We install and run paint shops, and we equip the booths ourselves. Spraying by hand gives us uneven coats and keeps painters in solvent fumes.

We need a hydraulic articulated robot arm with six axes to carry the spray gun.

1. Volume and cost: 50 a year, at no more than €45,000 each in parts and labour.
2. Load and reach: 10 kg on an ISO 9409-1-50-4-M6 flange. The tool axis must reach 1.7 m from the base axis.
3. Movement: the base turns at least 110°. The wrist turns 160° up and down, 180° sideways and 240° about the gun's axis.
4. Wrist drive: 60 N m on each wrist axis, at 180°/s, 180°/s and 240°/s in that order.
5. Spraying: sideways strokes at 1.5 m/s from 1 m outwards, returning to a taught point within ±3 mm.
6. Oil: our power unit gives 100 bar and 30 L/min, through a G1/2 pressure hose and a G3/4 return.
7. Control: our cabinet drives servo valves with ±10 mA, and feeds every circuit through its own barrier. It connects by one 64-pole plug, size 24B. Everything electrical on the robot must suit IEC 60079-11, level ia.
8. Safety: if current or oil pressure fails, the arm must hold its pose with the load on.
9. Clean work: no hose may hang at the wrist, where it could drag over wet paint.
10. Installation: the pedestal stays within 1.2 x 0.8 m and fits our four M16 floor anchors, at 900 x 456 mm. Parked, the robot passes a 2.2 m door. Our hoist lifts 500 kg.
11. The maker will be a general machine builder with machining, grinding, gear cutting, plate, sheet and tube work, welding and painting. Its suppliers offer castings, forgings, extrusions, mouldings, springs, plating, heat treatment and circuit boards.

## Design

**What the booth asks of the arm**

The payload is 100 N. With the forearm level it acts 1.29 m ahead of the elbow, which is 129 N m. Forearm, hood and wrist, estimated at 32 kg, bring the elbow to about 300 N m. The supply is small: 30 L/min has to serve six axes. Oil pressure trapped in the drives has to hold the pose, so leakage counts against a drive.

**Three equal cylinders for the large moves**

Base, shoulder and elbow each get a cylinder of 40 bore, 22 rod and 258 stroke. At 100 bar it pushes 12.6 kN and pulls 8.8 kN. Rotary vane drives would be compact, but 1.2 kN m needs fifteen times the displacement of a 79 N m wrist vane, with long seals that leak while holding. One cylinder design made 150 times a year also serves the cost limit.

The barrel is milled from solid aluminium and hard anodised. Its drilled ways make it the manifold for its own valves. The thinnest side wall is 10 mm, so the 190 bar that the end cushions can reach gives 19 × 40 / 20 = 38 MPa on average. The peaks beside the oil ways, and fatigue, have to be worked out.

**Turning the base without gears**

A rack and pinion gives even torque but brings tooth play, and 0.1 mm on a 60 mm radius is already 3 mm at 1.8 m. A crank of 120 radius has none. It turns 124° with 212 mm of stroke, and a rod 17 mm shorter than the others keeps that range between the end cushions. The price is a lever that shrinks from 120 mm at mid-range to 48 mm at the retracted end, where the pull gives 0.42 kN m.

The crank closes a hollow spindle in two 150 x 190 bearings, 140 mm between centres. At the relief pressure the rod's 17.6 kN acts 58 mm below the lower bearing and loads it with 17.6 × 198 / 140 = 25 kN. It is rated at 61 kN. At the extended stop, the buffer's 31 kN and the rod's 12.6 kN put 38 + 18 = 56 kN on it, before the arm's tilting load, so that case stays open. Hoses and leads rise through the 110 mm passage.

**Keeping the forearm's tilt**

An elbow cylinder on the lower arm would ride with every shoulder move. Leaning the arm 45° would also tip the forearm 45°, and correcting that costs about 170 mm of stroke. So both arm cylinders stand on the turntable. The front one reaches the forearm through a push tube and forms nearly a parallelogram with the lower arm. Its lever is shortest, about 88 mm, with the arm back and the forearm down. That still gives 1.1 kN m against the 300 N m needed.

The shoulder's lever is 150 mm at full forward lean, so it pulls 1.3 kN m. Four springs run from the uprights' tips to the lower arm. Their rate is 9 N/mm each, and from upright to 45° they stretch 63 mm. Hung with about 0.25 kN in each, they pull 0.8 kN there and give 4 × 800 × 0.142 = 450 N m. The forearm, wrist and payload ask about 42 × 9.81 × 0.62 = 255 N m, and the arm's own weight adds to that, so the oil carries little standing load in that pose.

**Light links that stay stiff**

The lower arm is 875 mm long and the forearm 1,165 mm to the wrist. At 45° forward with the forearm level, the tool axis stands 619 + 1,165 + 123 = 1,907 mm out. Leaning back 29° with the forearm drooping, the hood's top is at 1.91 m, which suits the door.

The lower arm is a box of 252 x 156 that flares into two ears. Welding it from plate would take many seams and soften the heat-treated alloy. At 50 a year a sand casting in A356 pays for its pattern. It asks for 7 mm walls, 1.5° of draft and openings that support the core. Hand holes under a sheet cover serve the core and later the hoses.

The forearm is a 110 x 4 aluminium tube. A load of 170 N, 1,045 mm beyond its front clamp, bends it about 0.5 mm. Steel of the same size would weigh three times as much at the end of the arm.

**Sixty newton metres inside the wrist**

A rack drive needs a 20 mm piston on a 40 mm pinion for 60 N m. For 160° it travels 56 mm, so rack and pistons take well over 150 mm, three times over. A vane 32 wide between a 34 hub and a 56 chamber gives 10 × 32 × (28² − 17²) / 2 = 79 N m in far less room. All three axes share one vane and one cap.

The vane's oil also pushes the shaft sideways, with 32 × 45 × 10 = 14.4 kN, so each shaft runs in two taper roller bearings. Its steel is 42CrMo4, and the housings are 7075. Drillings and ring grooves in the pitch and swivel shafts carry the oil across the joints, so no hose hangs there.

**Holding, yielding and stopping**

Each cylinder carries a stack of servo valve, lock valve and shock valve. The lock shuts without current. The shock valve opens at 140 bar, or 17.6 kN, below the rod end's 23.2 kN. The wrist's lock valves shut when the supply pressure falls.

Resolvers sit directly on the three large axes and potentiometers on the wrist shafts, so no linkage play enters the reading. Fourteen barrier circuits cross a passive board, each in its own lane, with 8 mm from pin to pin between neighbours.

**A pedestal that gives access**

The frame is welded from 60 x 60 x 3 tube, because plate and tube need no tooling at this volume. The base cylinder sits on an anchor plate that draws out through the right end. The narrow bay holds filter, accumulator, dump valve and board. Aluminium brackets and cut-outs in shelf and anchor plate keep weight off the hoist.

**Order of building and service**

The painted frame takes the supply block and board, then housing, spindle, crank and base cylinder. The turntable follows, then the rear cylinder, the lower arm with its uprights, the front cylinder, the oil tubes and the posts. The forearm hangs between the ears while its stub axles slide in from outside. Two threads in each stub draw it out again. Springs and the leak-tested wrist follow, then hoses, leads and panels.

**Check against the brief**

- Cost: not costed. Parts and labour must still be added up against the €45,000. The shared cylinder, the shared vane and cap, and the single casting pattern serve it.
- Payload: met on drive force at the shortest levers, 1.1 kN m for 300 N m at the elbow. Flange: met, four M6 on a 50 mm circle.
- Reach: met, 1.9 m for 1.7 m.
- Angles: met, with 124° at the base for 110°, and 180°, 210° and 270° at the wrist for 160°, 180° and 240°.
- Wrist torque: to be tested. 60 N m takes 76 bar, which leaves 24 bar for seal friction and the losses in valves and lines at full speed, still to be worked out.
- Wrist speed: to be tested. The fastest axis needs 2 L/min from a 6 L/min valve.
- Sideways stroke: to be tested for acceleration near the base's ends, where the lever is short. The speed is there: at 1 m it needs 180 mm/s of the rated 220.
- Return within ±3 mm: to be tested.
- Oil and plug connections: met, G1/2, G3/4 and 64-pole 24B. Servo valves: met, ±10 mA. IEC 60079-11: spacing designed in, certification to be tested.
- Holding: to be tested. The wrist's lock valves match no stock part that I know, and must be made to order.
- No hose at the wrist: met for oil. Thin electric leads remain, and the guide that must keep them off wet paint isn't in the model yet.
- Pedestal: met, 1,009 x 680 mm over screws and feet, within 1,200 x 800. Anchors: met, 18 mm holes at 900 x 456 mm. Door: met, 1.91 m under 2.2 m.
- Hoist: to be weighed. Estimates run from 375 to 430 kg.

Weak spots remain. All three cylinders at full speed would take 50 L/min, and the accumulator covers only short bursts, so the cabinet must limit their sum. In-and-out strokes on the shoulder alone reach about 0.9 m/s. A runaway at 220 mm/s into the base's retracted end would bring about 1,070 J, with an estimated 93 kg m², against a 700 J buffer, so the cabinet must trip first. A trip can fail, and the 20 L/min valve stuck wide open drives the rod at 265 mm/s or more, which makes at least 1,550 J there and 900 J at the extended end, where the lever is 60 mm. So the base's end stops miss what a failed trip asks of them, and before release both ends need buffers, and a stop arm and posts, that take these blows with the rod still driving. For every 10 mm that a buffer gives, 220 mm from the axis, the rod adds about 18 J at the retracted end and 34 J at the extended one. The buffers' size and travel have to be worked out from the valve's flow at 100 bar, not its usual rating at 70, and with them the force on the stop arm, the posts, the lower bearing and the crank's screws. The model doesn't have such stops yet and still shows the 700 J buffer. The servo valve's hole pattern must be compared with its data sheet before the first lot.

design.py (build123d, millimetres) builds the pieces and their assembly, and ends with product, the parts list, where each made piece names the folder of its shop programs. Its other words: bodies: what moves as one, the first standing still; joins: how the copies of a body hold; joints: a tree, each at 0 in the pose drawn; flexible: thin and springy; stops: copies that meet at the end of a range; loops: pins that close a linkage; springs: their two ends; cables: drawn only; order: each copy with the way it comes from, and how far; show: about six seconds of the product at work; stands: false if it is held, hung or bolted down; mounted: what a wall, door or bench holds; yearly: how many are made in a year; spec: the ratings, loads, sizes and flows of such a product; drives: what moves each axis; tools: tool points with their payload; tolerances: datums, sizes and fits that matter, by piece. Part 1 of 5:

FILE: design.py
"""Servo-hydraulic painting robot with six axes, on its pedestal."""

import math
from collections import defaultdict
from contextlib import contextmanager, nullcontext
from functools import cache
from itertools import accumulate
from typing import NamedTuple

from build123d import *


# ---------------------------------------------------------------- axes
YAW, LEAN, DROOP = 32, 29, 29  # turntable off the pedestal's length, lower arm back from upright, forearm below level
SHOULDER_Z, ARM_LENGTH = 870, 875
FOREARM_LENGTH, FOREARM_RISE = 1165, 81  # pitch axis ahead of and above the elbow
SWIVEL_Z, TOOL_X = 45, 123  # swivel axis above, tool axis ahead of the pitch axis
RANGES = {"base": [-94, 30], "shoulder": [-74, 0.5], "elbow": [-1, 110], "pitch": [-80, 100], "swivel": [-105, 105], "tool": [-135, 135]}
BAR, SHOCK_BAR, PAYLOAD = 100, 140, 10  # working pressure, the shock valves' setting, and kilograms at the flange

# ---------------------------------------------------------------- pedestal
TUBE, TUBE_WALL, TUBE_R = 60, 3, 6
DECK_Z, DECK_T, DECK_HALF = 715, 20, 325
DECK_LEFT, DECK_SEAM, DECK_RIGHT = -335, 273, 665
LEG_LEFT, LEG_RIGHT, LEG_Y = -285, 615, 290
FRAME_LOW, FRAME_TOP = 165, DECK_Z - DECK_T
RAIL_Z = (FRAME_LOW + TUBE / 2, FRAME_TOP - TUBE / 2)
POST_X = (DECK_SEAM - TUBE / 2, DECK_SEAM + TUBE / 2)
CROSS_LENGTH = 2 * LEG_Y - TUBE
FOOT_W, FOOT_L, FOOT_T = 100, 140, 10
PANEL_T, PANEL_TOP, PANEL_SCREW_Z = 1.5, 683, (199, 646)
WIDE_X, WIDE_W, WIDE_PITCH = -20, 547, 492
NARROW_X, NARROW_W, NARROW_PITCH = 467.5, 355, 295
END_Z, END_PITCH, STANDOFF, SHEET_R = (178, 693), 460, 18, 2
LOOP_X, LOOP_Y, LOOP_ROD, LOOP_R, LOOP_STRAIGHT = (-204, 513), 285, 7, 14.5, 22
NUT_D, NUT_HEAD, CLIP_Y = 9, 1.5, -170  # M6 rivet nuts: hole and head; the leads' clip
SHELF_T, SHELF_W, SHELF_X = 8, 240, 459
ANCHOR_X, ANCHOR_T, ANCHOR_W, ANCHOR_PITCH, ANCHOR_EDGE = LEG_RIGHT + TUBE / 2, 18, 180, 130, 25  # the base cylinder's plate
ANCHOR_RAIL_Z, BUSH_D = (310, RAIL_Z[1]), 24  # its two rails, and the tapped bushes in them
ANCHOR_NOTCH, SHELF_WINDOW = (80, 75), ((-105, -45), (20, 240))  # cut out to save weight

# ---------------------------------------------------------------- base bearing and crank
RING_BORE, RING_OD, RING_W = 150, 190, 20
HOUSING_LOW, HOUSING_H, HOUSING_D, HOUSING_PILOT = 545, 160, 215, 220
HOUSING_FLANGE, HOUSING_FLANGE_T, HOUSING_PCD = 280, 20, 250
PASSAGE, SPINDLE_FLANGE, SPINDLE_PCD, CRANK_PCD = 110, 210, 180, 130
CRANK_R, CRANK_T, CRANK_D, CRANK_W = 120, 22, 176, 144
CRANK_TIP, CRANK_FORK, CRANK_WEB = 24, 52, 28  # the fork round the rod's eye: radius, depth, and its web's offset from the pin
CRANK_Z = HOUSING_LOW - CRANK_T
SWING_AT = (550, -90, CRANK_Z - CRANK_FORK / 2)  # the base cylinder's trunnion axis
SHIM_T = 0.5  # shims are picked to set the bearings' end play
STOP_POST, STOP_POST_WALL, STOP_POST_X, STOP_POST_LOW = 80, 5, 26, 478  # the base's two stops: square tube, its wall, the face that is struck, its lower end
STOP_ARM_T, SLEW_BUFFER = 30, (80, 80)  # the arm under the crank, and the buffers on its nose
OVERRUN = 1  # degrees from each end of an axis's range to its stop
STRAP_T, HANGER_T, HANGER_W = 6, 10, 40
HANGER_ANGLE, HANGER_REACH, HANGER_POST = 45, 170, (40, 50)  # the post that carries the resolver's hanger from the deck
MOUNT_D, MOUNT_L, MOUNT_BORE, MOUNT_SPIGOT, DRIVE_PIN = 60, 30, 24, (30, 2), (6, 40)  # a resolver's mount, and the pin that turns its coupling
COUPLING_D, COUPLING_Z, COUPLING_HUB = 16, (3, 27), 8  # from the mount's foot
PIN_END = COUPLING_Z[0] + COUPLING_HUB
STRAP_Z = CRANK_Z - CRANK_FORK - STRAP_T
HANGER_Z = STRAP_Z + STRAP_T - DRIVE_PIN[1] + PIN_END

# ---------------------------------------------------------------- turntable
TABLE_D, TABLE_T, TABLE_Z = 540, 29, 755  # a 30 plate, ground on both faces
TABLE_CHAMFER = 1  # on its rim, and on the passage where hoses and leads bend over it
SILL_L, SILL_W, SILL_H = 200, 50, 42
UPRIGHT_Y, UPRIGHT_T, UPRIGHT_FOOT, UPRIGHT_TIP = 152.5, 25, 116, 28
ANCHOR_RISE = 166  # spring anchor above the shoulder
COLUMN, COLUMN_H, COLUMN_AT, COLUMN_FOOT = 46, 120, 160, (104, 68, 25)
TRUNNION_X, TRUNNION_Z = 210, 850
BRACKET_Y, BRACKET_T, BRACKET_R, BRACKET_BOSS = 30.5, 53, 45, (70, 8)
BRACKET_H = TRUNNION_Z - TABLE_Z
BRACKET_RIB = (16, 24)  # under the boss: width, and how far its foot stands out
GALLERY_Y, GALLERY_Z = 72, 22  # oil line along each side of the turntable
DISTRIBUTOR = (80, 38, 46)
TUBE_D, OIL_TUBE_WALL, OIL_TUBE_R, OIL_TUBE_REACH, OIL_TUBE_TILT = 12, 1.5, 24, 90, (0, 25)  # the U from a distributor to a bracket; the return's lies over the pressure's
TUBE_AXIS, TUBE_SEAT, TUBE_NUT = 25, 17, 32  # its elbows: the tube's axis off the port, and its end and the nut's off the stud's axis

# ---------------------------------------------------------------- lower arm
ARM_HALF_W, ARM_HALF_D, ARM_CORNER, ARM_WALL, ARM_DRAFT = 126, 78, 20, 7, 1.5
EAR_IN, EAR_OUT, EAR_R, EAR_EDGE_R, CHEEK_IN, HEEL_R = 126, 146, 48, 2, 104, 74
BOX_LOW, BOX_TOP = 40, 645
HUB_D, HUB_Y, EAR_BOSS_D, EAR_BOSS_Y = 80, 131, 82, 152
PAD_X, PAD_Z, PAD_W, PAD_L, PAD_WALL = 88, 540, 100, 150, 16  # the rear wall is thicker behind the lug's pad
LEVER_AT = (205, 528)  # the shoulder cylinder's eye, behind and up the arm
SPRING_PIN_Z, SPRING_BOSS_D, SPRING_BOSS_Y = 595, 40, 147
SHOULDER_WASHER = (20, 10.5, 2)  # ISO 7089 M10, hardened: it keeps the spring pin's narrow shoulder out of the casting
SPRING_SEAT_D, SPRING_SEAT_Y = 21, SPRING_BOSS_Y - SHOULDER_WASHER[2]  # it lies flush in the boss
ARM_PORT = (40, 700, 143)  # x, z, and y of its spot face
BULKHEAD_D, BULKHEAD_L, BULKHEAD_HEAD = 24, 26, 5  # the steel socket that takes the oil through the wall there
ARM_SLOT = (80, 20, 130)  # y, width and upper end of the lead slots in the front wall
COVER_T, COVER_HALF, COVER_LOW, COVER_SCREW_Y, COVER_PITCH, COVER_EDGE = 1.5, 106, 95, 100, 106, 10
HAND_HOLE, HAND_HOLE_Z = (110, 140), (260, 480)  # under the front cover
SPRING_D, SPRING_WIRE, SPRING_COILS, SPRING_PRELOAD = 40, 6, 36, 50
YOKE_T, YOKE_HALF, YOKE_REACH, YOKE_HOLE, YOKE_PIN = 8, 21, 28, 11, 12
YOKE_BUSH, YOKE_FLANGE = 14, (20, 1)  # a flanged composite bush ISO 3547
CLEVIS_W, CLEVIS_GAP, EYE_PIN, BALL_W = 52, 21.3, 16, 21

# ---------------------------------------------------------------- cylinders: z from the trunnions along the rod, +x the valve's side
BORE_D, ROD_D, PISTON_L = 40, 22, 32
CUSHION_L, FOOT_CUSHION, HEAD_CUSHION = 20, (16, 0.25), (28, 0.18)  # the piston's spear and collar trap a ring of oil over the stroke's ends: bore and play
CUSHION_BAR, CUSHION_RELIEF = 50, (35, 0.5)  # a valve lets oil freely into that ring, and out of it above this pressure; the recess that keeps the ring open to it
BASE_ROD_SHORT = 17  # the base's rod is shorter, so that its whole range lies between the cushions
BARREL_BACK, BARREL_FRONT, BARREL_W = 30, 46, 60
FOOT_Z, BARREL_Z, HEAD_Z, GLAND_Z, GLAND_T, GLAND_D = -24, 36, 332, 388, 11, 76
HEAD_W, HEAD_FRONT, HEAD_BACK, HEAD_PORT_Z = 90, 50, 40, 38
TIE, OILWAY_X, OILWAY_Y, OILWAY_D, PILOT_H = 22, 35, 12, 7, 3
TRUNNION_D, TRUNNION_L = 20, 102
ROD_TOP, EYE_RISE, ROD_THREAD, ROD_FLATS = 408, 34, 16, (19, 8)  # with the piston at the foot
CLOSED = ROD_TOP + EYE_RISE
STROKE = HEAD_Z - BARREL_Z - 2 * PILOT_H - PISTON_L
VALVE_Z, VALVE_PORTS, VALVE_SCREWS, SHOCK_T, LOCK_T = 255, 19.8, (34.2, 42.8), 16, 22  # ISO 10372-03 pad: P and T lie along the screws' short pitch, across the barrel; A and B along the long one
VALVE_PIN_AT, VALVE_PIN, VALVE_PIN_HOLE = (-12.7, -9.9), (2.5, 2), (3.5, 3)  # its locating pin, between P and A
SUPPLY_WAY_X = 27  # pressure and return slope in to here, under the pad's screws
BOX_Z, LOW_BOX_Z, BOX_PITCH = 165, 115, 42.8
PUSH_D, PUSH_WALL, PUSH_EXTRA, PLUG_L = 55, 3, 364, 45

# ---------------------------------------------------------------- forearm: x forward from the elbow, +y the near side
PIPE_D, PIPE_WALL, PIPE_FROM = 110, 4, -35
COLLAR_D, COLLAR_TO = 128, 390
NOSE_FROM, NOSE_TO, NOSE_D, LOBE_Y, LOBE_R = 1035, 1085, 122, 78, 28
SADDLE_T, SADDLE_HALF, SADDLE_SCREW = 50, 103, (14, 72)
STUB_SEAT, SADDLE_LEG, PINCH_SLIT, PINCH_Y, PINCH_DROP = 30, 32, 3, (76, 93), 22  # the root saddle's legs are slit, and pinch the elbow's stubs
PUSH_AT = (218, -9)  # the elbow cylinder's eye
PLATE_T, PLATE_X, PLATE_Z = 15, (-48, 245), (-38, 79)
STOP_AT, STOP_BAR, BUFFER = (-235, 27), (50, 30), (50, 30)  # the elbow's stop: a bar between the side plates' tails, and its buffer
MANIFOLD_HALF, MANIFOLD_TOP, MANIFOLD_PORT = 118, 105, 84  # above the tube's axis
HOOD_T, HOOD_R, HOOD_PLAY = 2, 3, 2  # the play is to each side plate
HOOD_HALF = SADDLE_HALF + PLATE_T + HOOD_PLAY + HOOD_T
HOOD = [(278, 25), (278, 297), (-36, 297), (-270, 87), (-270, 25)]
HOOD_SCREWS = [(110, 38), (228, 38)]
HOOD_NOTCH, HOOD_WINDOW, HOOD_SLOT = (67, 174), (103, 66, 122), 40
HOOD_FRONT_HOLES, HOOD_ROOF_HOLES = [(5, 16, 263), (3, 27, 273), (3, 24, 232)], [(3, 214, 20), (3, 264, 20)]  # in pairs, for the paint gear: diameter and place
BAR_T, BAR_W, BAR_L, BAR_ANGLE = 4, 38, 215, -23

# ---------------------------------------------------------------- wrist: from the pitch axis, as the forearm
FORK_HALF, FORK_H, FORK_T, FORK_BACK, BASE_T = 86, 64, 16, -80, 22
SHAFT_D, SHAFT_FLATS, SHAFT_PORT, SHAFT_SCREW, SHAFT_POCKET = 30, 26, (6, 7.5), 9, 5
CHAMBER_D, ROTOR_D, VANE_L, VANE_T, VANE_ROOT, VANE_R = 56, 34, 32, 8, 2, 3.2
VANE_PLAY, SLOT_PLAY, STOP_T, STOP_PIN = 0.15, 0.04, 20, (-21.5, 5)
SEAL_T, SEAL_W, SEAL_BASE, SEAL_LAND = 2.7, 2.6, 0.6, 0.8  # the frames round vane and stop have a delta section: thickness, height, its square base, its sliding land
SEAL_GROOVE, HUB_SEAL = (2.8, 2), (36, 2)  # their groove, and the recess under each end of the hub
CAP_D, CAP_T, CAP_SPIGOT, CAP_PCD = 78, 16, 6, 67
CAP_SEAT, CAP_LIFT = 59, 0.2  # the spigot is wider than the chamber and is drawn down on its sharp rim, while the flange stays clear
CHAMBER_L = VANE_L + CAP_SPIGOT
RACE_OD, RACE_W, RACE_CUP = 47, 12, 9  # taper roller bearing 32906
GREASE_RING_T, WRIST_SHIM_T = 0.3, 0.2
PITCH_Y = (-71, -54, 20, 66)  # the block's boss, its far and near faces, the barrel's mouth
NECK_X, NECK_TOP, NECK_VALVE_X, NECK_POCKET = 65, 68, 44, 10
SWIVEL_X, SWIVEL_W, SWIVEL_H = (68, 146), 84, 78  # cap and potentiometer stand 26 before the block
TOOL_D, TOOL_L = 92, 70
TOOL_FLAT, PLUG_COVER = 42.5, (34, 64, 5)  # the flat on the tool barrel's back, and the cover over its plugs
SWIVEL_PIN, FLANGE_PIN, FLANGE_PIN_Y = (5, 50), (6, 20), 10  # hardened pins carry the swivel's and the tool's torque without play
TOOL_TOP = SWIVEL_Z - SWIVEL_H / 2
PITCH_GROOVES, SWIVEL_GROOVES, TOOL_FEED_Y = (-49, -38), (88, 98), 13  # oil grooves in the shafts
PITCH_SEALS, SWIVEL_SEALS, TOOL_SEALS = (-54.5, -43.5, -32.5, 23, 65), (83, 93, 103, 145), (-63, -21)
MINI_SCREWS, MINI_LOCK_T, POT_T, POT_EARS, RESOLVER_EARS = (12.5, 13.5), 10, 10, 31, 24
FLANGE_D, FLANGE_T, FLANGE_PCD, FLANGE_RECESS, RECESS_DEPTH = 63, 22, 50, 31.5, 6.5  # ISO 9409-1-50-4-M6
FLANGE_Z = TOOL_TOP - TOOL_L - CAP_T - POT_T - 1

# ---------------------------------------------------------------- holes
EAST, WEST, NORTH, SOUTH, UP, DOWN = (1, 0, 0), (-1, 0, 0), (0, 1, 0), (0, -1, 0), (0, 0, 1), (0, 0, -1)
PITCH = {3: 0.5, 4: 0.7, 5: 0.8, 6: 1, 8: 1.25, 10: 1.5, 12: 1.75, 16: 2}
CLEARANCE = {3: 3.4, 4: 4.5, 5: 5.5, 6: 6.6, 8: 9, 10: 11, 12: 13.5}
COUNTERBORE = {4: 8, 5: 9, 6: 11, 8: 14.5, 10: 17.5, 12: 20}
G18, G14, G38, G12, G34 = 9.73, 13.16, 16.66, 20.96, 26.44  # ISO 228 ports
PITCH |= {G18: 0.907, G14: 1.337, G38: 1.337, G12: 1.814, G34: 1.814, BULKHEAD_D: 1.5}
STUD_L, PORT_DEPTH = {G18: 8, G38: 12, G12: 14, G34: 16}, {G18: 9.5, G38: 14.5, G12: 17, G34: 19}  # ISO 1179 studs, and the full thread that takes them
TAP_DRILL = {d: round((d - p) * 20) / 20 for d, p in PITCH.items()}
LEAD_IN, DRILL_POINT = 0.5, 118
EDGE_BREAK = 0.3  # the cut edges of deck, panels and covers are broken so far before painting
SLIP_D = 5.03  # an oversize reamer, for the free end of a dowel 5
PIN_PLAY = 0.03  # of a headed pin in its holes
SIDES = (-1, 1)


class Bore(NamedTuple):
    kind: str  # drill, tap, ream, seat (bored to a fit), recess or lead-in
    d: float
    at: tuple
    way: tuple
    depth: float
    through: bool = False
    sink: tuple = (0, 0)  # counterbore: diameter, depth
    cone: float = 0  # countersink: diameter
    pointed: bool = False  # it ends in a twist drill's point
    slope: float = 45  # of the countersink, from the axis

    def point(self, depth):
        return Vector(self.at) + Vector(self.way).normalized() * depth

    def place(self, depth=None):
        """Where a screw or fitting sits: on the counterbore's floor, z pointing out."""
        return Plane(self.point(self.sink[1] if depth is None else depth), z_dir=-Vector(self.way)).location

    @property
    def drilled_depth(self):
        return self.depth if self.through or self.kind != "tap" else self.depth + 2 * PITCH[self.d]

    @property
    def lead_in(self):
        return (self.cone - self.d) / 2 if self.cone else LEAD_IN * (self.kind in ("seat", "ream") and self.d >= 12)

    @property
    def profile(self):
        """Its corners (diameter, depth)."""
        wide, sunk = self.sink
        mouth = [(wide, 0), (wide, sunk), (self.d, sunk)] if sunk else [(self.d + 2 * self.lead_in, 0), (self.d, self.lead_in / math.tan(math.radians(self.slope)))] if self.lead_in else [(self.d, 0)]
        pilot = [(TAP_DRILL[self.d], self.depth), (TAP_DRILL[self.d], self.drilled_depth)] if self.drilled_depth > self.depth else []
        return [(0, 0), *mouth, (self.d, self.depth), *pilot, (0, self.drilled_depth + self.pointed * self.d / 2 / math.tan(math.radians(DRILL_POINT / 2)))]


def tapped(size, points, way, depth, through=False):
    return [Bore("tap", size, p, way, depth, through) for p in points]


def oil_port(size, at, way):
    return Bore("tap", size, at, way, PORT_DEPTH[size])


def reamed(d, points, way, depth, through=False):
    return [Bore("ream", d, p, way, depth, through) for p in points]


def cleared(size, points, way, depth, sunk=0):
    return [Bore("drill", CLEARANCE[size], p, way, depth, True, (COUNTERBORE[size], sunk) if sunk else (0, 0)) for p in points]


def countersunk(size, points, way, depth):
    return [h._replace(cone=2.24 * size) for h in cleared(size, points, way, depth)]


def oilway(d, start, end):
    run = Vector(end) - Vector(start)
    return Bore("drill", d, tuple(start), tuple(run.normalized()), run.length, pointed=True)


def polar(r, angle):
    return r * math.cos(math.radians(angle)), r * math.sin(math.radians(angle))


def circle_of(pcd, count, z, start=0):
    return [(*polar(pcd / 2, start + 360 * k / count), z) for k in range(count)]


def grid(xs, ys, zs):
    return [(x, y, z) for x in xs for y in ys for z in zs]


def both(v):
    return -v, v


# ---------------------------------------------------------------- features, each used inside a BuildPart
CUT = Mode.SUBTRACT
ON_FLOOR = (Align.CENTER, Align.CENTER, Align.MIN)
SIDE_VIEW = Plane(origin=(0, 0, 0), x_dir=EAST, z_dir=SOUTH)  # x and z; it faces -y


def block(xs, ys, zs, mode=Mode.ADD):
    with Locations((sum(xs) / 2, sum(ys) / 2, sum(zs) / 2)):
        Box(abs(xs[1] - xs[0]), abs(ys[1] - ys[0]), abs(zs[1] - zs[0]), mode=mode)


def round_bar(d, at, way, length, mode=Mode.ADD):
    with Locations(Plane(at, z_dir=way)):
        Cylinder(d / 2, length, align=ON_FLOOR, mode=mode)


def hexagon(flats, z, height, mode=Mode.ADD):
    with BuildSketch(Plane.XY.offset(z)) as s:
        RegularPolygon(flats / 2, 6, major_radius=False)
    extrude(s.sketch, height, mode=mode)


def figure(corners, discs=(), plane=Plane.XY):
    """A polygon of corners (u, v) or (u, v, radius), joined with discs (u, v, radius)."""
    area = sum(a[0] * b[1] - b[0] * a[1] for a, b in zip(corners, corners[1:] + corners[:1]))
    with BuildSketch(plane) as s:
        Polygon(*[c[:2] for c in (corners if area > 0 else corners[::-1])], align=None)
        for u, v, r in discs:
            with Locations((u, v)):
                Circle(r)
        for u, v, r in (c for c in corners if len(c) == 3):
            fillet(s.vertices().sort_by_distance((u, v, 0))[0], r)
    return s.sketch


def slab(axis, span, corners, discs=(), mode=Mode.ADD):
    """A figure pushed along an axis; it is drawn in (y, z), (x, z) or (x, y)."""
    plane = {"x": Plane.YZ.offset(min(span)), "y": SIDE_VIEW.offset(-max(span)), "z": Plane.XY.offset(min(span))}[axis]
    extrude(figure(corners, discs, plane), abs(span[1] - span[0]), dir=plane.z_dir, mode=mode)


def rectangle(us, vs, r=0):
    return [(u, v, r) if r else (u, v) for u, v in ((us[0], vs[0]), (us[1], vs[0]), (us[1], vs[1]), (us[0], vs[1]))]


def tangent(point, disc, side):
    """Where a line from the point touches the disc."""
    du, dv = point[0] - disc[0], point[1] - disc[1]
    u, v = polar(disc[2], math.degrees(math.atan2(dv, du) + side * math.acos(disc[2] / math.hypot(du, dv))))
    return disc[0] + u, disc[1] + v


def belt(a, b):
    """The four corners of the band round two discs."""
    du, dv = b[0] - a[0], b[1] - a[1]
    heading, spread = math.degrees(math.atan2(dv, du)), math.degrees(math.acos((a[2] - b[2]) / math.hypot(du, dv)))
    return [(c[0] + polar(c[2], heading + s * spread)[0], c[1] + polar(c[2], heading + s * spread)[1]) for c, s in ((a, -1), (b, -1), (b, 1), (a, 1))]


def spun(profile, mode=Mode.ADD):
    """Revolves corners (diameter, z) about z."""
    revolve(figure([(d / 2, z) for d, z in profile], plane=Plane.XZ), Axis.Z, mode=mode)


def bore_out(holes):
    if holes:
        add([Solid.revolve(Face(Wire.make_polygon([(d / 2, 0, z) for d, z in h.profile])), 360, Axis.Z).moved(Plane(h.at, z_dir=h.way).location) for h in holes], mode=CUT)


def folded(line, t, r, span):
    """Sheet along y, bent round the corners of its outer line (x, z); the metal lies to the line's left. Bends that turn right are concave outside."""
    points = [Vector(*p) for p in line]
    ways = [(b - a).normalized() for a, b in zip(points, points[1:])]
    left = [Vector(-w.Y, w.X) for w in ways]
    shifts = [left[0], *((a + b) / (1 + a.dot(b)) for a, b in zip(left, left[1:])), left[-1]]
    turns = [0, *(a.cross(b).Z for a, b in zip(ways, ways[1:])), 0]
    outer = [(p.X, p.Y, r + t * (k > 0)) if k else (p.X, p.Y) for p, k in zip(points, turns)]
    inner = [(q.X, q.Y, r + t * (k < 0)) if k else (q.X, q.Y) for q, k in zip((p + s * t for p, s in zip(points, shifts)), turns)]
    slab("y", span, outer + inner[::-1])


def turned(profile, holes=()):
    with BuildPart() as p:
        spun(profile)
        bore_out(holes)
    return p.part


def plate(t, corners, holes=(), discs=()):
    with BuildPart() as p:
        slab("z", (0, t), corners, discs)
        bore_out(holes)
    return p.part


def sleeve(outer, inner, length):
    return turned([(inner, 0), (outer, 0), (outer, length), (inner, length)])


def groove(d, root, z, width):
    return [(d, z - width / 2), (root, z - width / 2), (root, z + width / 2), (d, z + width / 2)]


# ================================================================ pedestal
def frame_tube(length, holes=(), side=TUBE, wall=TUBE_WALL, r=TUBE_R):
    with BuildPart() as p:
        with BuildSketch():
            RectangleRounded(side, side, r)
            RectangleRounded(side - 2 * wall, side - 2 * wall, r - wall, mode=CUT)
        extrude(amount=length)
        bore_out(holes)
    return p.part


def nut_holes(points, way):
    return [Bore("drill", NUT_D, p, way, TUBE_WALL, True) for p in points]


def panel_nuts(x, z0):
    return [h for s in SIDES for h in nut_holes([(x, s * TUBE / 2, z - z0) for z in PANEL_SCREW_Z], (0, -s, 0))]


LEG_L, POST_L = FRAME_TOP - FOOT_T, FRAME_TOP - FRAME_LOW
LONG_RAIL_L, SHORT_RAIL_L = POST_X[0] - LEG_LEFT - TUBE, LEG_RIGHT - POST_X[1] - TUBE
LEFT_LEG_HOLES = panel_nuts(WIDE_X - WIDE_PITCH / 2 - LEG_LEFT, FOOT_T)
RIGHT_LEG_HOLES = panel_nuts(NARROW_X + NARROW_PITCH / 2 - LEG_RIGHT, FOOT_T)
FRAME_POST_HOLES = [h._replace(cone=NUT_D + 2 * EDGE_BREAK) for h in panel_nuts(WIDE_X + WIDE_PITCH / 2 - POST_X[0], FRAME_LOW)]  # the two that face into the bay stay empty, so the edges are broken
END_RAIL_HOLES = nut_holes(grid([TUBE / 2], [0], [(CROSS_LENGTH + s * END_PITCH) / 2 for s in SIDES]), WEST)
CROSS_RAIL_HOLES = nut_holes([(0, -TUBE / 2, CROSS_LENGTH / 2 + CLIP_Y)], NORTH)
BUSH_HOLES = [Bore("drill", BUSH_D, (TUBE / 2, 0, CROSS_LENGTH / 2 + SWING_AT[1] + y), WEST, TUBE, True) for y in both(ANCHOR_PITCH / 2)]
BUSH_PROFILE = [(0, -TUBE - 4), (32, -TUBE - 4), (32, -TUBE), (BUSH_D - 0.2, -TUBE), (BUSH_D - 0.2, -1), (BUSH_D - 2.2, 0), (0, 0)]
BUSH_THREAD = Bore("tap", 12, (0, 0, 0), DOWN, 31)


def make_left_leg():
    return frame_tube(LEG_L, LEFT_LEG_HOLES)


def make_right_leg():
    return frame_tube(LEG_L, RIGHT_LEG_HOLES)


def make_frame_post():
    return frame_tube(POST_L, FRAME_POST_HOLES)


def make_long_rail():
    return frame_tube(LONG_RAIL_L)


def make_short_rail():
    return frame_tube(SHORT_RAIL_L)


def make_end_rail():
    return frame_tube(CROSS_LENGTH, END_RAIL_HOLES)


def make_cross_rail():
    return frame_tube(CROSS_LENGTH, CROSS_RAIL_HOLES)


def make_anchor_rail():
    return frame_tube(CROSS_LENGTH, [*END_RAIL_HOLES, *BUSH_HOLES])


STOP_POST_Y, STOP_POST_R = LEG_Y - (TUBE + STOP_POST) / 2, 2 * STOP_POST_WALL


def make_stop_post():  # hangs from the deck, against a top rail
    return frame_tube(FRAME_TOP - STOP_POST_LOW, (), STOP_POST, STOP_POST_WALL, STOP_POST_R)


def make_anchor_bush():
    return turned(BUSH_PROFILE, [BUSH_THREAD])


def make_foot():  # one M16 floor anchor on the inner side
    return plate(FOOT_T, rectangle(both(FOOT_W / 2), (-FOOT_W / 2, FOOT_L - FOOT_W / 2), 4), [Bore("drill", 18, (0, 62, FOOT_T), DOWN, FOOT_T, True)])


HOUSING_SCREWS = countersunk(10, circle_of(HOUSING_PCD, 12, DECK_T, 15), DOWN, DECK_T)
HANGER_POST_AT, HANGER_POST_SCREW = Rot(0, 0, HANGER_ANGLE) * Pos(HANGER_REACH, 0, 0), 13
HANGER_POST_SCREWS = countersunk(10, [tuple((HANGER_POST_AT * Pos(0, y, DECK_T)).position) for y in both(HANGER_POST_SCREW)], DOWN, DECK_T)
DECK_HOLES = [Bore("drill", HOUSING_PILOT + 0.6, (0, 0, DECK_T), DOWN, DECK_T, True), *HOUSING_SCREWS, *HANGER_POST_SCREWS]


def make_deck():
    return plate(DECK_T, rectangle((DECK_LEFT, DECK_SEAM - 1), both(DECK_HALF), 4), DECK_HOLES)


BAY_LID_TOOLING = [Bore("drill", 5, (LOOP_X[1] - DECK_SEAM, y, DECK_T), DOWN, DECK_T, True) for y in both(LOOP_Y)]  # hold it on the machine; the lifting loops are welded over them


def make_bay_lid():
    return plate(DECK_T, rectangle((1, DECK_RIGHT - DECK_SEAM), both(DECK_HALF), 4), BAY_LID_TOOLING)


def panel_holes(pitch):
    return cleared(6, grid(both(pitch / 2), [z - FRAME_LOW for z in PANEL_SCREW_Z], [PANEL_T]), DOWN, PANEL_T)


def make_wide_panel():
    return plate(PANEL_T, rectangle(both(WIDE_W / 2), (0, PANEL_TOP - FRAME_LOW), 3), panel_holes(WIDE_PITCH))


def make_narrow_panel():
    return plate(PANEL_T, rectangle(both(NARROW_W / 2), (0, PANEL_TOP - FRAME_LOW), 3), panel_holes(NARROW_PITCH))


END_HALF, END_DEPTH = LEG_Y + TUBE / 2, STANDOFF + PANEL_T
END_LINE = [(-END_HALF, END_DEPTH), (-END_HALF, 0), (END_HALF, 0), (END_HALF, END_DEPTH)]
END_PANEL_HOLES = cleared(6, grid(both(END_PITCH / 2), [z - END_Z[0] for z in RAIL_Z], [0]), UP, PANEL_T)


def make_end_panel():
    with BuildPart() as p:
        folded(END_LINE, PANEL_T, SHEET_R, (0, END_Z[1] - END_Z[0]))
        bore_out(END_PANEL_HOLES)
    return p.part


SUPPLY_AT, SUPPLY, SUPPLY_P, SUPPLY_T = (10, 95), (70, 150, 90), 62, 24  # place on the shelf, block, heights of the two galleries
FILTER_REACH, FILTER_BOWL, FILTER_SCREW = 48, 56, (18, 11)  # its head is flanged to the block, and its bowl hangs through the shelf
CASE, CASE_WALL, CASE_LID, CASE_BOSS = (260, 160, 70), 4, 20, 9  # the board's sealed box
CASE_PLACE = Pos(30, -128, SHELF_T) * Rot(0, 0, 90)
CASE_SCREWS = cleared(6, grid(both(120), both(55), [CASE[2]]), DOWN, CASE[2], CASE[2] - 12)
BOARD_AT, BOARD, BOARD_PITCH, BOARD_POST_X = (0, 8), (220, 72), (210, 62), 42  # in the box
SOCKET_AT, SOCKET_FLANGE, SOCKET_PITCH, SOCKET_CUTOUT = (15, -53), (140, 43, 5), (130, 32), (112, 35)  # a bulkhead housing of size 24B under the box
SUPPLY_SCREWS = grid(both(24), both(62), [0])
EARTH_HOLE = Bore("drill", CLEARANCE[6], (-95, -58, CASE_WALL), DOWN, CASE_WALL, True)  # its screw bonds the robot against static charge; the paint is masked round it


def under_case(at):
    return tuple((CASE_PLACE * Pos(*at[:2], 0)).position)


SHELF_HOLES = [
    *tapped(8, [(SUPPLY_AT[0] + x, SUPPLY_AT[1] + y, SHELF_T) for x, y, _ in SUPPLY_SCREWS], DOWN, SHELF_T, True),
    *tapped(6, [under_case(h.at) for h in (*CASE_SCREWS, EARTH_HOLE)], DOWN, SHELF_T, True),
    Bore("drill", FILTER_BOWL + 14, (SUPPLY_AT[0], SUPPLY_AT[1] + SUPPLY[1] / 2 + FILTER_REACH, SHELF_T), DOWN, SHELF_T, True),
]


def make_shelf():
    x, y, _ = under_case(SOCKET_AT)
    with BuildPart() as p:
        slab("z", (0, SHELF_T), rectangle(both(SHELF_W / 2), both(LEG_Y + 10), 4))
        slab("z", (0, SHELF_T), rectangle((x - SOCKET_FLANGE[1], SHELF_W), [y + v for v in both(SOCKET_FLANGE[0] / 2 + 10)], 10), mode=CUT)  # room for the socket and its latches
        slab("z", (0, SHELF_T), rectangle(*SHELF_WINDOW, 15), mode=CUT)
        bore_out(SHELF_HOLES)
    return p.part


BRACKET_SCREW = (29, 17)  # from the trunnion axis, and from the bracket's inner face
ANCHOR_LOW = ANCHOR_RAIL_Z[0] - ANCHOR_EDGE
ANCHOR_SCREWS = countersunk(12, grid(both(ANCHOR_PITCH / 2), [z - ANCHOR_LOW for z in ANCHOR_RAIL_Z], [0]), UP, ANCHOR_T)
ANCHOR_HOLES = [*ANCHOR_SCREWS, *tapped(10, grid(both(BRACKET_SCREW[0]), [SWING_AT[2] - ANCHOR_LOW + y for y in both(BRACKET_Y + BRACKET_SCREW[1])], [ANCHOR_T]), DOWN, ANCHOR_T, True)]


def make_anchor_plate():  # carries the base cylinder's brackets, and draws out with them through the pedestal's end
    length = ANCHOR_RAIL_Z[1] + ANCHOR_EDGE - ANCHOR_LOW
    with BuildPart() as p:
        slab("z", (0, ANCHOR_T), rectangle(both(ANCHOR_W / 2), (0, length), 6))
        for edge in (0, length):
            slab("z", (0, ANCHOR_T), rectangle(both(ANCHOR_NOTCH[0] / 2), [edge + v for v in both(ANCHOR_NOTCH[1])], 20), mode=CUT)
        bore_out(ANCHOR_HOLES)
    return p.part


SX, SY, SZ = SUPPLY[0] / 2, SUPPLY[1] / 2, SUPPLY[2]
SUPPLY_FIXING = cleared(8, [(x, y, SZ) for x, y, _ in SUPPLY_SCREWS], DOWN, SZ, 18)
SUPPLY_OUTLETS = [oil_port(G38, at, EAST) for at in grid([-SX], both(42), (SUPPLY_P, SUPPLY_T))]
SUPPLY_INLET, SUPPLY_RETURN = oilway(12, (0, SY, SUPPLY_P), (0, -48, SUPPLY_P)), oil_port(G34, (-SX, 0, SUPPLY_T), EAST)
FILTER_THREADS = tapped(6, grid(both(FILTER_SCREW[1]), [SY], [SUPPLY_P + z for z in both(FILTER_SCREW[0])]), SOUTH, 14)
ACCUMULATOR_PORT = oil_port(G12, (0, -20, SZ), DOWN)
RETURN_GALLERY = oilway(10, (0, -SY, SUPPLY_T), (0, 46, SUPPLY_T))
DUMP_Y, DUMP_Z = 30, (SUPPLY_P + SUPPLY_T) / 2
DUMP_THREADS = tapped(6, grid([SX], [DUMP_Y + y for y in both(16)], [DUMP_Z]), WEST, 12)
SUPPLY_HOLES = [
    *SUPPLY_FIXING, *SUPPLY_OUTLETS, SUPPLY_INLET, SUPPLY_RETURN, ACCUMULATOR_PORT, *FILTER_THREADS, *DUMP_THREADS, RETURN_GALLERY,
    oilway(14, SUPPLY_RETURN.at, SUPPLY_RETURN.point(SX + 4)), oilway(10, ACCUMULATOR_PORT.at, ACCUMULATOR_PORT.point(SZ - SUPPLY_P)),
    *[oilway(9, h.at, h.point(SX)) for h in SUPPLY_OUTLETS], *[oilway(8, (SX, DUMP_Y, z), (0, DUMP_Y, z)) for z in (SUPPLY_P, SUPPLY_T)],
]


def make_supply_manifold():
    with BuildPart() as p:
        block(both(SX), both(SY), (0, SZ))
        bore_out(SUPPLY_HOLES)
    return p.part


LEADS = {"shoulder valves": 7, "elbow lock": 5, "elbow servo": 7, "shoulder resolver": 6, "terminal box": 11, "base resolver": 6, "base valves": 7, "dump valve": 5}  # their diameters
GLAND_PITCH, GLAND_RISE = 27, 53
CIRCUITS = {  # each has its own barrier, return, lane and pair of plugs: its lead, and the plugs' ways
    "SV2": ("shoulder valves", 3), "LOCK2": ("shoulder valves", 2), "LOCK3": ("elbow lock", 2), "SV3": ("elbow servo", 3), "R2": ("shoulder resolver", 6),
    "R3": ("terminal box", 6), "SV4": ("terminal box", 3), "SV5": ("terminal box", 3), "SV6": ("terminal box", 3), "POT": ("terminal box", 5),
    "R1": ("base resolver", 6), "SV1": ("base valves", 3), "LOCK1": ("base valves", 2), "DUMP": ("dump valve", 2),
}
PLUG_ROW, PLUG_PITCH, LANE_GAP = 22, 2.5, 8  # the gap runs from pin to pin, and leaves the 6 that IEC 60079-11 asks between the terminals of two circuits
LANE_EDGES = [0, *accumulate(PLUG_PITCH * (ways - 1) + LANE_GAP for _, ways in CIRCUITS.values())]
LANE_X = {name: (left + right - LANE_EDGES[-1]) / 2 for name, left, right in zip(CIRCUITS, LANE_EDGES, LANE_EDGES[1:])}
BOARD_HOLES = [Bore("drill", 3.2, at, DOWN, 1.6, True) for at in grid(both(BOARD_PITCH[0] / 2) + both(BOARD_POST_X), both(BOARD_PITCH[1] / 2), [1.6])]


def make_junction_board():
    return plate(1.6, rectangle(both(BOARD[0] / 2), both(BOARD[1] / 2)), BOARD_HOLES)


# ================================================================ base bearing
FLANGE_TOP = FRAME_TOP - HOUSING_LOW
HOUSING_PROFILE = [
    (RING_OD + 2, 0), (HOUSING_D - 2, 0), (HOUSING_D, 1), (HOUSING_D, FLANGE_TOP - HOUSING_FLANGE_T), (HOUSING_FLANGE, FLANGE_TOP - HOUSING_FLANGE_T), (HOUSING_FLANGE, FLANGE_TOP),
    (HOUSING_PILOT, FLANGE_TOP), (HOUSING_PILOT, HOUSING_H - 1), (HOUSING_PILOT - 2, HOUSING_H), (RING_OD + 2, HOUSING_H), (RING_OD, HOUSING_H - 1), (RING_OD, HOUSING_H - RING_W),
    (RING_OD - 10, HOUSING_H - RING_W), (RING_OD - 10, RING_W), (RING_OD, RING_W), (RING_OD, 1),
]
HOUSING_HOLES = tapped(10, circle_of(HOUSING_PCD, 12, FLANGE_TOP, 15), DOWN, HOUSING_FLANGE_T, True)


def make_bearing_housing():
    return turned(HOUSING_PROFILE, HOUSING_HOLES)


SPINDLE_TOP, SPINDLE_NOSE = TABLE_Z - TABLE_T - HOUSING_LOW, 3
SPINDLE_PROFILE = [
    (PASSAGE + 4, SPINDLE_NOSE), (RING_BORE - 2, SPINDLE_NOSE), (RING_BORE, SPINDLE_NOSE + 1), (RING_BORE, HOUSING_H), (RING_BORE + 10, HOUSING_H), (RING_BORE + 10, HOUSING_H + 2),
    (SPINDLE_FLANGE, HOUSING_H + 2), (SPINDLE_FLANGE, SPINDLE_TOP), (PASSAGE + 4, SPINDLE_TOP), (PASSAGE, SPINDLE_TOP - 2), (PASSAGE, SPINDLE_NOSE + 2),
]
SPINDLE_HOLES = [
    *tapped(12, circle_of(SPINDLE_PCD + 6, 12, SPINDLE_TOP, 15), DOWN, SPINDLE_TOP - HOUSING_H - 2, True), Bore("ream", 10, (-70, 0, SPINDLE_TOP), DOWN, 16),
    *tapped(10, circle_of(CRANK_PCD, 8, SPINDLE_NOSE, 22.5), UP, 20), Bore("ream", 10, (0, CRANK_PCD / 2, SPINDLE_NOSE), UP, 17),
]


def make_spindle():
    return turned(SPINDLE_PROFILE, SPINDLE_HOLES)


CRANK_SCREWS = cleared(10, circle_of(CRANK_PCD, 8, 0, 22.5), UP, CRANK_T + SPINDLE_NOSE, 10.5)
CRANK_TOP = CRANK_T - 2
STRAP_SCREW_AT, STRAP_DOWELS_AT = (-38, -CRANK_R), [(-33, y - CRANK_R) for y in both(16)]
STOP_ARM_SCREWS = cleared(8, grid([-64], both(8), [-STOP_ARM_T]), UP, STOP_ARM_T)
STOP_ARM_DOWELS = reamed(16, grid([-51], both(51), [-STOP_ARM_T]), UP, STOP_ARM_T, True)  # they take the blow
CRANK_HOLES = [
    *tapped(8, [(*h.at[:2], 0) for h in STOP_ARM_SCREWS], UP, 18), *reamed(16, [(*h.at[:2], 0) for h in STOP_ARM_DOWELS], UP, 15),
    *CRANK_SCREWS, Bore("recess", PASSAGE, (0, 0, CRANK_T + SPINDLE_NOSE), DOWN, CRANK_T + SPINDLE_NOSE, True),
    Bore("ream", EYE_PIN, (0, -CRANK_R, CRANK_TOP), DOWN, CRANK_TOP + CRANK_FORK, True), Bore("ream", 10, (0, CRANK_PCD / 2, CRANK_T + SPINDLE_NOSE), DOWN, CRANK_T + SPINDLE_NOSE, True),
    Bore("tap", 6, (*STRAP_SCREW_AT, -CRANK_FORK), UP, 16), *reamed(5, [(*at, -CRANK_FORK) for at in STRAP_DOWELS_AT], UP, 14.5),
]


def make_crank():
    hub, tip, web = (0, 0, CRANK_D / 2), (0, -CRANK_R, CRANK_TIP), (-CRANK_WEB, -CRANK_R, CRANK_TIP)
    with BuildPart() as p:
        slab("z", (0, CRANK_TOP), [*belt(hub, web)[:2], *belt(web, tip)[:2], *belt(tip, hub)[:2]], [hub, tip, web])
        slab("z", (-CRANK_FORK, 0), belt(web, tip), [web, tip])
        slab("y", [y - CRANK_R for y in both(CRANK_TIP + 1)], rectangle((-CRANK_TIP, 2 * CRANK_TIP), [(z - CRANK_FORK) / 2 for z in both(CLEVIS_GAP)], 8.5), mode=CUT)
        round_bar(RING_BORE + 10, (0, 0, 0), UP, CRANK_T - SHIM_T)  # bears on the lower inner ring only, through the shim
        round_bar(RING_BORE - 0.1, (0, 0, 0), UP, CRANK_T + SPINDLE_NOSE)
        block(both(CRANK_W / 2), both(2 * CRANK_R), both(2 * CRANK_FORK), Mode.INTERSECT)
        bore_out(CRANK_HOLES)
    return p.part


SLEW_SEATS = [  # each buffer meets its post squarely, just past an end of the base's range
    Rot(0, 0, -YAW - angle - s * OVERRUN) * Pos(STOP_POST_X - SLEW_BUFFER[1], -s * STOP_POST_Y, 0) for s, angle in zip(SIDES, RANGES["base"])
]
SLEW_THREADS = [Bore("tap", 12, tuple(seat.position), tuple(-Plane(seat).x_dir), 32) for seat in SLEW_SEATS]


def make_stop_arm():  # its nose rises beside the crank, so that the blow lies in the plane of their joint
    r, shank_side = SLEW_BUFFER[0] / 2, [(-34, CRANK_W / 2, 8), (-64, CRANK_W / 2, 20), (-176, 29, 20)]
    (near, far), (other_near, other_far) = ([tuple((seat * Pos(0, s * y, 0)).position)[:2] for y in (r, -r)] for s, seat in zip(SIDES, SLEW_SEATS))
    with BuildPart() as p:
        slab("z", both(r), [near, far, other_far, other_near])
        slab("z", (-STOP_ARM_T, 0), [*shank_side, near, other_near, *[(x, -y, corner) for x, y, corner in shank_side[::-1]]])
        round_bar(PASSAGE + 4, (0, 0, 0), DOWN, STOP_ARM_T, CUT)
        bore_out([*STOP_ARM_SCREWS, *STOP_ARM_DOWELS, *SLEW_THREADS])
    return p.part


def make_base_shim():
    with BuildPart() as p:
        round_bar(RING_BORE + 10, (0, 0, 0), UP, SHIM_T)
        round_bar(RING_BORE + 0.5, (0, 0, 0), UP, SHIM_T, CUT)
    return p.part


def tight(d):
    """A shaft that is pressed into a hole of d H7."""
    return round(1.002 * d, 2)


def headed_pin(d, grip, head, root):
    """Head above z = 0; a circlip's groove just past the grip."""
    d -= PIN_PLAY
    return [(0, -grip - 5), (d - 1.6, -grip - 5), (d, -grip - 4.2), *groove(d, root, -grip - 0.85, 1.1), (d, 0), (head, 0), (head, 3), (head - 2, 4), (0, 4)]


CRANK_PIN_PROFILE = headed_pin(EYE_PIN, CRANK_TOP + CRANK_FORK, 22, 15.2)


def make_crank_pin():
    return turned(CRANK_PIN_PROFILE)


STRAP_SCREWS = cleared(6, [(*STRAP_SCREW_AT, 0)], UP, STRAP_T)
STRAP_HOLES = [*STRAP_SCREWS, Bore("ream", DRIVE_PIN[0], (0, 0, 0), UP, STRAP_T, True), *reamed(5, [(*at, 0) for at in STRAP_DOWELS_AT], UP, STRAP_T, True)]


def make_resolver_strap():  # from the fork's web to the axis, clear of the hoses
    return plate(STRAP_T, [(9, 0), (9, -76, 12), (-24, -104, 8), (-24, -144, 4), (-50, -144, 4), (-50, -100, 12), (-9, -66, 8), (-9, 0)], STRAP_HOLES, [(0, 0, 9)])


MOUNT_PROFILE = [
    (MOUNT_BORE + 1, -MOUNT_SPIGOT[1]), (MOUNT_SPIGOT[0] - 1, -MOUNT_SPIGOT[1]), (MOUNT_SPIGOT[0] - 0.05, 0.5 - MOUNT_SPIGOT[1]), (MOUNT_SPIGOT[0] - 0.05, 0), (MOUNT_D, 0), (MOUNT_D, MOUNT_L - 0.5), (MOUNT_D - 1, MOUNT_L),
    (MOUNT_BORE + 1, MOUNT_L), (MOUNT_BORE, MOUNT_L - 0.5), (MOUNT_BORE, 0.5 - MOUNT_SPIGOT[1]),
]
KEY_HOLE = Bore("drill", 6, (0, MOUNT_D / 2, COUPLING_Z[1] - COUPLING_HUB / 2), SOUTH, (MOUNT_D - MOUNT_BORE) / 2 + 1, True)  # to the coupling's outer set screw
KEY_THREAD = oil_port(G18, KEY_HOLE.at, SOUTH)  # a taper plug shuts it

MOUNT_HOLES = [*cleared(4, grid(both(RESOLVER_EARS), [0], [MOUNT_L]), DOWN, MOUNT_L), KEY_HOLE, KEY_THREAD]


def make_resolver_mount():  # centres a resolver on its axis, and houses its coupling
    return turned(MOUNT_PROFILE, MOUNT_HOLES)


PIN_FOOT, SHAFT_FLAT = PIN_END - DRIVE_PIN[1], 0.5
DRIVE_PIN_PROFILE = [(0, PIN_FOOT), *[(DRIVE_PIN[0] + more, z) for more, z in ((-1, PIN_FOOT), (0.03, PIN_FOOT + 0.5), (0.03, 1), (-0.02, 2), (-0.02, PIN_END - 0.5), (-1, PIN_END))], (0, PIN_END)]


def coupling_flat(z):
    """For the set screw in a coupling's hub; it fixes the zero."""
    r = DRIVE_PIN[0] / 2
    block(both(r), (r - SHAFT_FLAT, r + 1), (z, z + COUPLING_HUB), CUT)


def make_drive_pin():  # pressed into the end of an axis; z as in the mount
    with BuildPart() as p:
        spun(DRIVE_PIN_PROFILE)
        coupling_flat(COUPLING_Z[0])
    return p.part


HANGER_POST_L = FRAME_TOP - HANGER_Z - HANGER_T
HANGER_SCREWS = cleared(8, [(HANGER_REACH + v, v, 0) for v in both(10)], UP, HANGER_T)
HANGER_DOWELS = reamed(5, [(HANGER_REACH + v, -v, 0) for v in both(12)], UP, HANGER_T, True)
HANGER_HOLES = [*HANGER_SCREWS, *HANGER_DOWELS, Bore("seat", MOUNT_SPIGOT[0], (0, 0, 0), UP, HANGER_T, True), *tapped(4, grid(both(RESOLVER_EARS), [0], [0]), UP, HANGER_T, True)]
HANGER_POST_HOLES = [
    *tapped(10, grid([0], both(HANGER_POST_SCREW), [HANGER_POST_L]), DOWN, 23), *tapped(8, [(h.at[0] - HANGER_REACH, h.at[1], 0) for h in HANGER_SCREWS], UP, 22),
    *reamed(5, [(h.at[0] - HANGER_REACH, h.at[1], 0) for h in HANGER_DOWELS], UP, 11),
]


def make_resolver_hanger():
    return plate(HANGER_T, rectangle((0, HANGER_REACH + HANGER_POST[0] / 2), both(HANGER_W / 2), 3), HANGER_HOLES, [(0, 0, MOUNT_D / 2)])


def make_hanger_post():
    return plate(HANGER_POST_L, rectangle(*[both(side / 2) for side in HANGER_POST]), HANGER_POST_HOLES)


# ================================================================ turntable
COLUMN_PLACES = [Rot(0, 0, 90 * k) * Pos(COLUMN_AT, COLUMN_AT, 0) * Rot(0, 0, -45) for k in range(4)]
COLUMN_SCREWS = cleared(8, grid(both(COLUMN_FOOT[0] / 2 - 10), [0], [COLUMN_FOOT[2]]), DOWN, COLUMN_FOOT[2])
SILL_SCREWS = cleared(10, grid(both(82), both(12), [SILL_H]), DOWN, SILL_H)
SILL_ARCH, UPRIGHT_SCREW_X = 16, (-40, 0, 40)
UPRIGHT_SCREWS = cleared(12, grid(UPRIGHT_SCREW_X, [0], [SILL_ARCH]), UP, SILL_H - SILL_ARCH)
SILL_DOWELS, UPRIGHT_DOWELS = reamed(8, grid(both(92), [0], [SILL_H]), DOWN, SILL_H, True), reamed(8, grid(both(20), [0], [SILL_H]), DOWN, SILL_H - SILL_ARCH, True)
DOWEL_DEPTH = 16
SILL_THREAD, TABLE_THREAD = Bore("tap", 6, (0, -18.5, SILL_H), DOWN, 14), Bore("tap", 8, (30, -187, 0), DOWN, 14)  # for the paint gear's earth strap and hose clip; a screw shuts each
TABLE_SCREWS = countersunk(12, circle_of(SPINDLE_PCD + 6, 12, 0, 15), DOWN, TABLE_T)
TABLE_HOLES = [
    *TABLE_SCREWS, TABLE_THREAD, Bore("ream", 10, (-70, 0, 0), DOWN, TABLE_T, True),
    *tapped(8, [tuple((c * Pos(h.at[0], 0, 0)).position) for c in COLUMN_PLACES for h in COLUMN_SCREWS], DOWN, 18),
    *tapped(10, [(h.at[0], h.at[1] + y, 0) for h in SILL_SCREWS for y in both(UPRIGHT_Y)], DOWN, 21), *reamed(8, [(h.at[0], y, 0) for h in SILL_DOWELS for y in both(UPRIGHT_Y)], DOWN, DOWEL_DEPTH + 1),
    *tapped(10, grid([x + dx for x in both(TRUNNION_X) for dx in both(BRACKET_SCREW[0])], both(BRACKET_Y + BRACKET_SCREW[1]), [0]), DOWN, 21),
    *tapped(6, grid(both(19), both(GALLERY_Y - 11), [0]), DOWN, 14),
]


def make_turntable():
    with BuildPart() as p:
        round_bar(TABLE_D, (0, 0, 0), DOWN, TABLE_T)
        round_bar(PASSAGE, (0, 0, 0), DOWN, TABLE_T, CUT)
        chamfer(p.edges().filter_by(GeomType.CIRCLE), TABLE_CHAMFER)
        bore_out(TABLE_HOLES)
    return p.part


def make_turntable_post():
    half = COLUMN / math.sqrt(2)
    with BuildPart() as p:
        slab("z", (0, COLUMN_FOOT[2]), rectangle(both(COLUMN_FOOT[0] / 2), both(COLUMN_FOOT[1] / 2), 6))
        slab("z", (0, COLUMN_H), [(half, 0, 3), (0, half, 3), (-half, 0, 3), (0, -half, 3)])
        bore_out(COLUMN_SCREWS)
    return p.part


def make_sill():
    with BuildPart() as p:
        block(both(SILL_L / 2), both(SILL_W / 2), (0, SILL_H))
        slab("y", both(SILL_W), rectangle(both(66), (-20, SILL_ARCH), 9), mode=CUT)
        bore_out([*SILL_SCREWS, *UPRIGHT_SCREWS, *SILL_DOWELS, *UPRIGHT_DOWELS, SILL_THREAD])
    return p.part


SHOULDER_RACE, ELBOW_RACE = (30, 62, 20), (25, 52, 18)  # spherical roller bearings 22206 and 22205, which align themselves: bore, outside, width
RACE_SEAT, RACE_RELIEF = 18.5, 20
UPRIGHT_LOW = TABLE_Z + SILL_H - SHOULDER_Z
ANCHOR_SLOT, ANCHOR_DEPTH = YOKE_T + 2 * YOKE_FLANGE[1], 19
UPRIGHT_SEATS = [
    Bore("seat", SHOULDER_RACE[1], (0, 0, UPRIGHT_T), DOWN, RACE_SEAT), Bore("recess", 54, (0, 0, UPRIGHT_T), DOWN, RACE_RELIEF), Bore("ream", YOKE_PIN, (0, ANCHOR_RISE, 0), UP, UPRIGHT_T, True),
    *tapped(12, grid(UPRIGHT_SCREW_X, [UPRIGHT_LOW], [UPRIGHT_T / 2]), NORTH, 22), *reamed(8, [(h.at[0], UPRIGHT_LOW, UPRIGHT_T / 2) for h in UPRIGHT_DOWELS], NORTH, DOWEL_DEPTH + 1),
]
UPRIGHT_WALL = UPRIGHT_T - RACE_RELIEF
UPRIGHT_TOP = (0, ANCHOR_RISE, UPRIGHT_TIP)
FLANK = (Vector(tangent((UPRIGHT_FOOT / 2, UPRIGHT_LOW), UPRIGHT_TOP, 1)) - Vector(0, ANCHOR_RISE)).normalized()  # square to the rear edge
NIPPLE_AT = FLANK * (UPRIGHT_TIP + ANCHOR_RISE * FLANK.Y) + Vector(0, 0, UPRIGHT_T - RACE_SEAT + SHIM_T + SHOULDER_RACE[2] / 2)
AXIS_NIPPLE, EDGE_NIPPLE = Bore("tap", 6, (0, 0, 0), UP, UPRIGHT_WALL, True), Bore("tap", 6, tuple(NIPPLE_AT), tuple(-FLANK), 8)
PIN_SEAL, MOUNT_SEAT = (12, 2), MOUNT_SPIGOT[1] + 0.5  # a lip seal on the drive pin keeps the grease from the resolver
UPRIGHT_HOLES = [*UPRIGHT_SEATS, AXIS_NIPPLE]
RESOLVER_UPRIGHT_HOLES = [  # its nipple feeds the groove round the bearing's outer ring
    *UPRIGHT_SEATS, EDGE_NIPPLE, oilway(3, NIPPLE_AT, EDGE_NIPPLE.point(20)), *tapped(4, grid([0], both(RESOLVER_EARS), [0]), UP, UPRIGHT_WALL, True),
    Bore("seat", MOUNT_SPIGOT[0], (0, 0, 0), UP, MOUNT_SEAT, cone=MOUNT_SPIGOT[0]), Bore("ream", PIN_SEAL[0], (0, 0, UPRIGHT_WALL), DOWN, UPRIGHT_WALL - MOUNT_SEAT, True),
]


def upright(holes):
    """Its outer face lies on z = 0, y points up from the shoulder axis."""
    tip, left, right = UPRIGHT_TOP, (-UPRIGHT_FOOT / 2, UPRIGHT_LOW), (UPRIGHT_FOOT / 2, UPRIGHT_LOW)
    with BuildPart() as p:
        slab("z", (0, UPRIGHT_T), [left, right, tangent(right, tip, 1), tangent(left, tip, -1)], [tip])
        block(both(60), (ANCHOR_RISE - ANCHOR_DEPTH, ANCHOR_RISE + 40), [(UPRIGHT_T + s * ANCHOR_SLOT) / 2 for s in SIDES], CUT)
        bore_out(holes)
    return p.part


def make_upright():
    return upright(UPRIGHT_HOLES)


def make_resolver_upright():
    return upright(RESOLVER_UPRIGHT_HOLES)


def bracket_holes(hand):
    """The trunnion's bush from the inner face, and an oil way from the edge at `hand` to the port on the boss."""
    face, gallery, low = BRACKET_T + BRACKET_BOSS[1], GALLERY_Y - BRACKET_Y, GALLERY_Z - BRACKET_H
    return [
        *cleared(10, grid(both(BRACKET_SCREW[0]), [BRACKET_R], [BRACKET_SCREW[1]]), SOUTH, BRACKET_H + BRACKET_R, 36),
        oil_port(G38, (0, 0, face), DOWN), oil_port(G38, (hand * BRACKET_R, low, gallery), (-hand, 0, 0)), oilway(10, (0, BRACKET_R, gallery), (0, low, gallery)),
        Bore("seat", TRUNNION_D + 3, (0, 0, 0), UP, 22), oilway(9, (0, 0, face), (0, 0, gallery)), oilway(9, (hand * BRACKET_R, low, gallery), (0, low, gallery)),
    ]


def cylinder_bracket(hand):
    """Its inner face lies on z = 0, y points up from the trunnion axis."""
    face = BRACKET_T + BRACKET_BOSS[1]
    with BuildPart() as p:
        slab("z", (0, BRACKET_T), rectangle(both(BRACKET_R), (-BRACKET_H, 0)), [(0, 0, BRACKET_R)])
        with BuildSketch(Plane.XY.offset(BRACKET_T)) as s:
            Circle(BRACKET_BOSS[0] / 2)
            Rectangle(BRACKET_RIB[0], BRACKET_H, align=(Align.CENTER, Align.MAX))
            fillet([v for v in s.vertices() if -BRACKET_R < v.Y < -1], 11)
        extrude(amount=BRACKET_BOSS[1])
        slab("x", both(BRACKET_RIB[0] / 2), [(0, BRACKET_T), (0, face), (-BRACKET_BOSS[0] / 2, face, 10), (-BRACKET_H, BRACKET_T + BRACKET_RIB[1]), (-BRACKET_H, BRACKET_T)])
        bore_out(bracket_holes(hand))
    return p.part


def make_right_bracket():
    return cylinder_bracket(1)


def make_left_bracket():
    return cylinder_bracket(-1)


DL, DW, DH = DISTRIBUTOR[0] / 2, DISTRIBUTOR[1] / 2, DISTRIBUTOR[2]
DISTRIBUTOR_SCREWS = cleared(6, grid(both(19), [-11], [DH]), DOWN, DH, 13)
DISTRIBUTOR_PORTS = [oil_port(G38, at, way) for at, way in (((-DL, 0, GALLERY_Z), EAST), ((DL, 0, GALLERY_Z), WEST), ((0, 0, DH), DOWN), ((0, -DW, GALLERY_Z), NORTH))]
DISTRIBUTOR_HOLES = [*DISTRIBUTOR_SCREWS, *DISTRIBUTOR_PORTS, *[oilway(9, h.at, (0, 0, GALLERY_Z)) for h in DISTRIBUTOR_PORTS]]


def make_distributor():  # one for pressure and one for return
    with BuildPart() as p:
        block(both(DL), both(DW), (0, DH))
        bore_out(DISTRIBUTOR_HOLES)
    return p.part
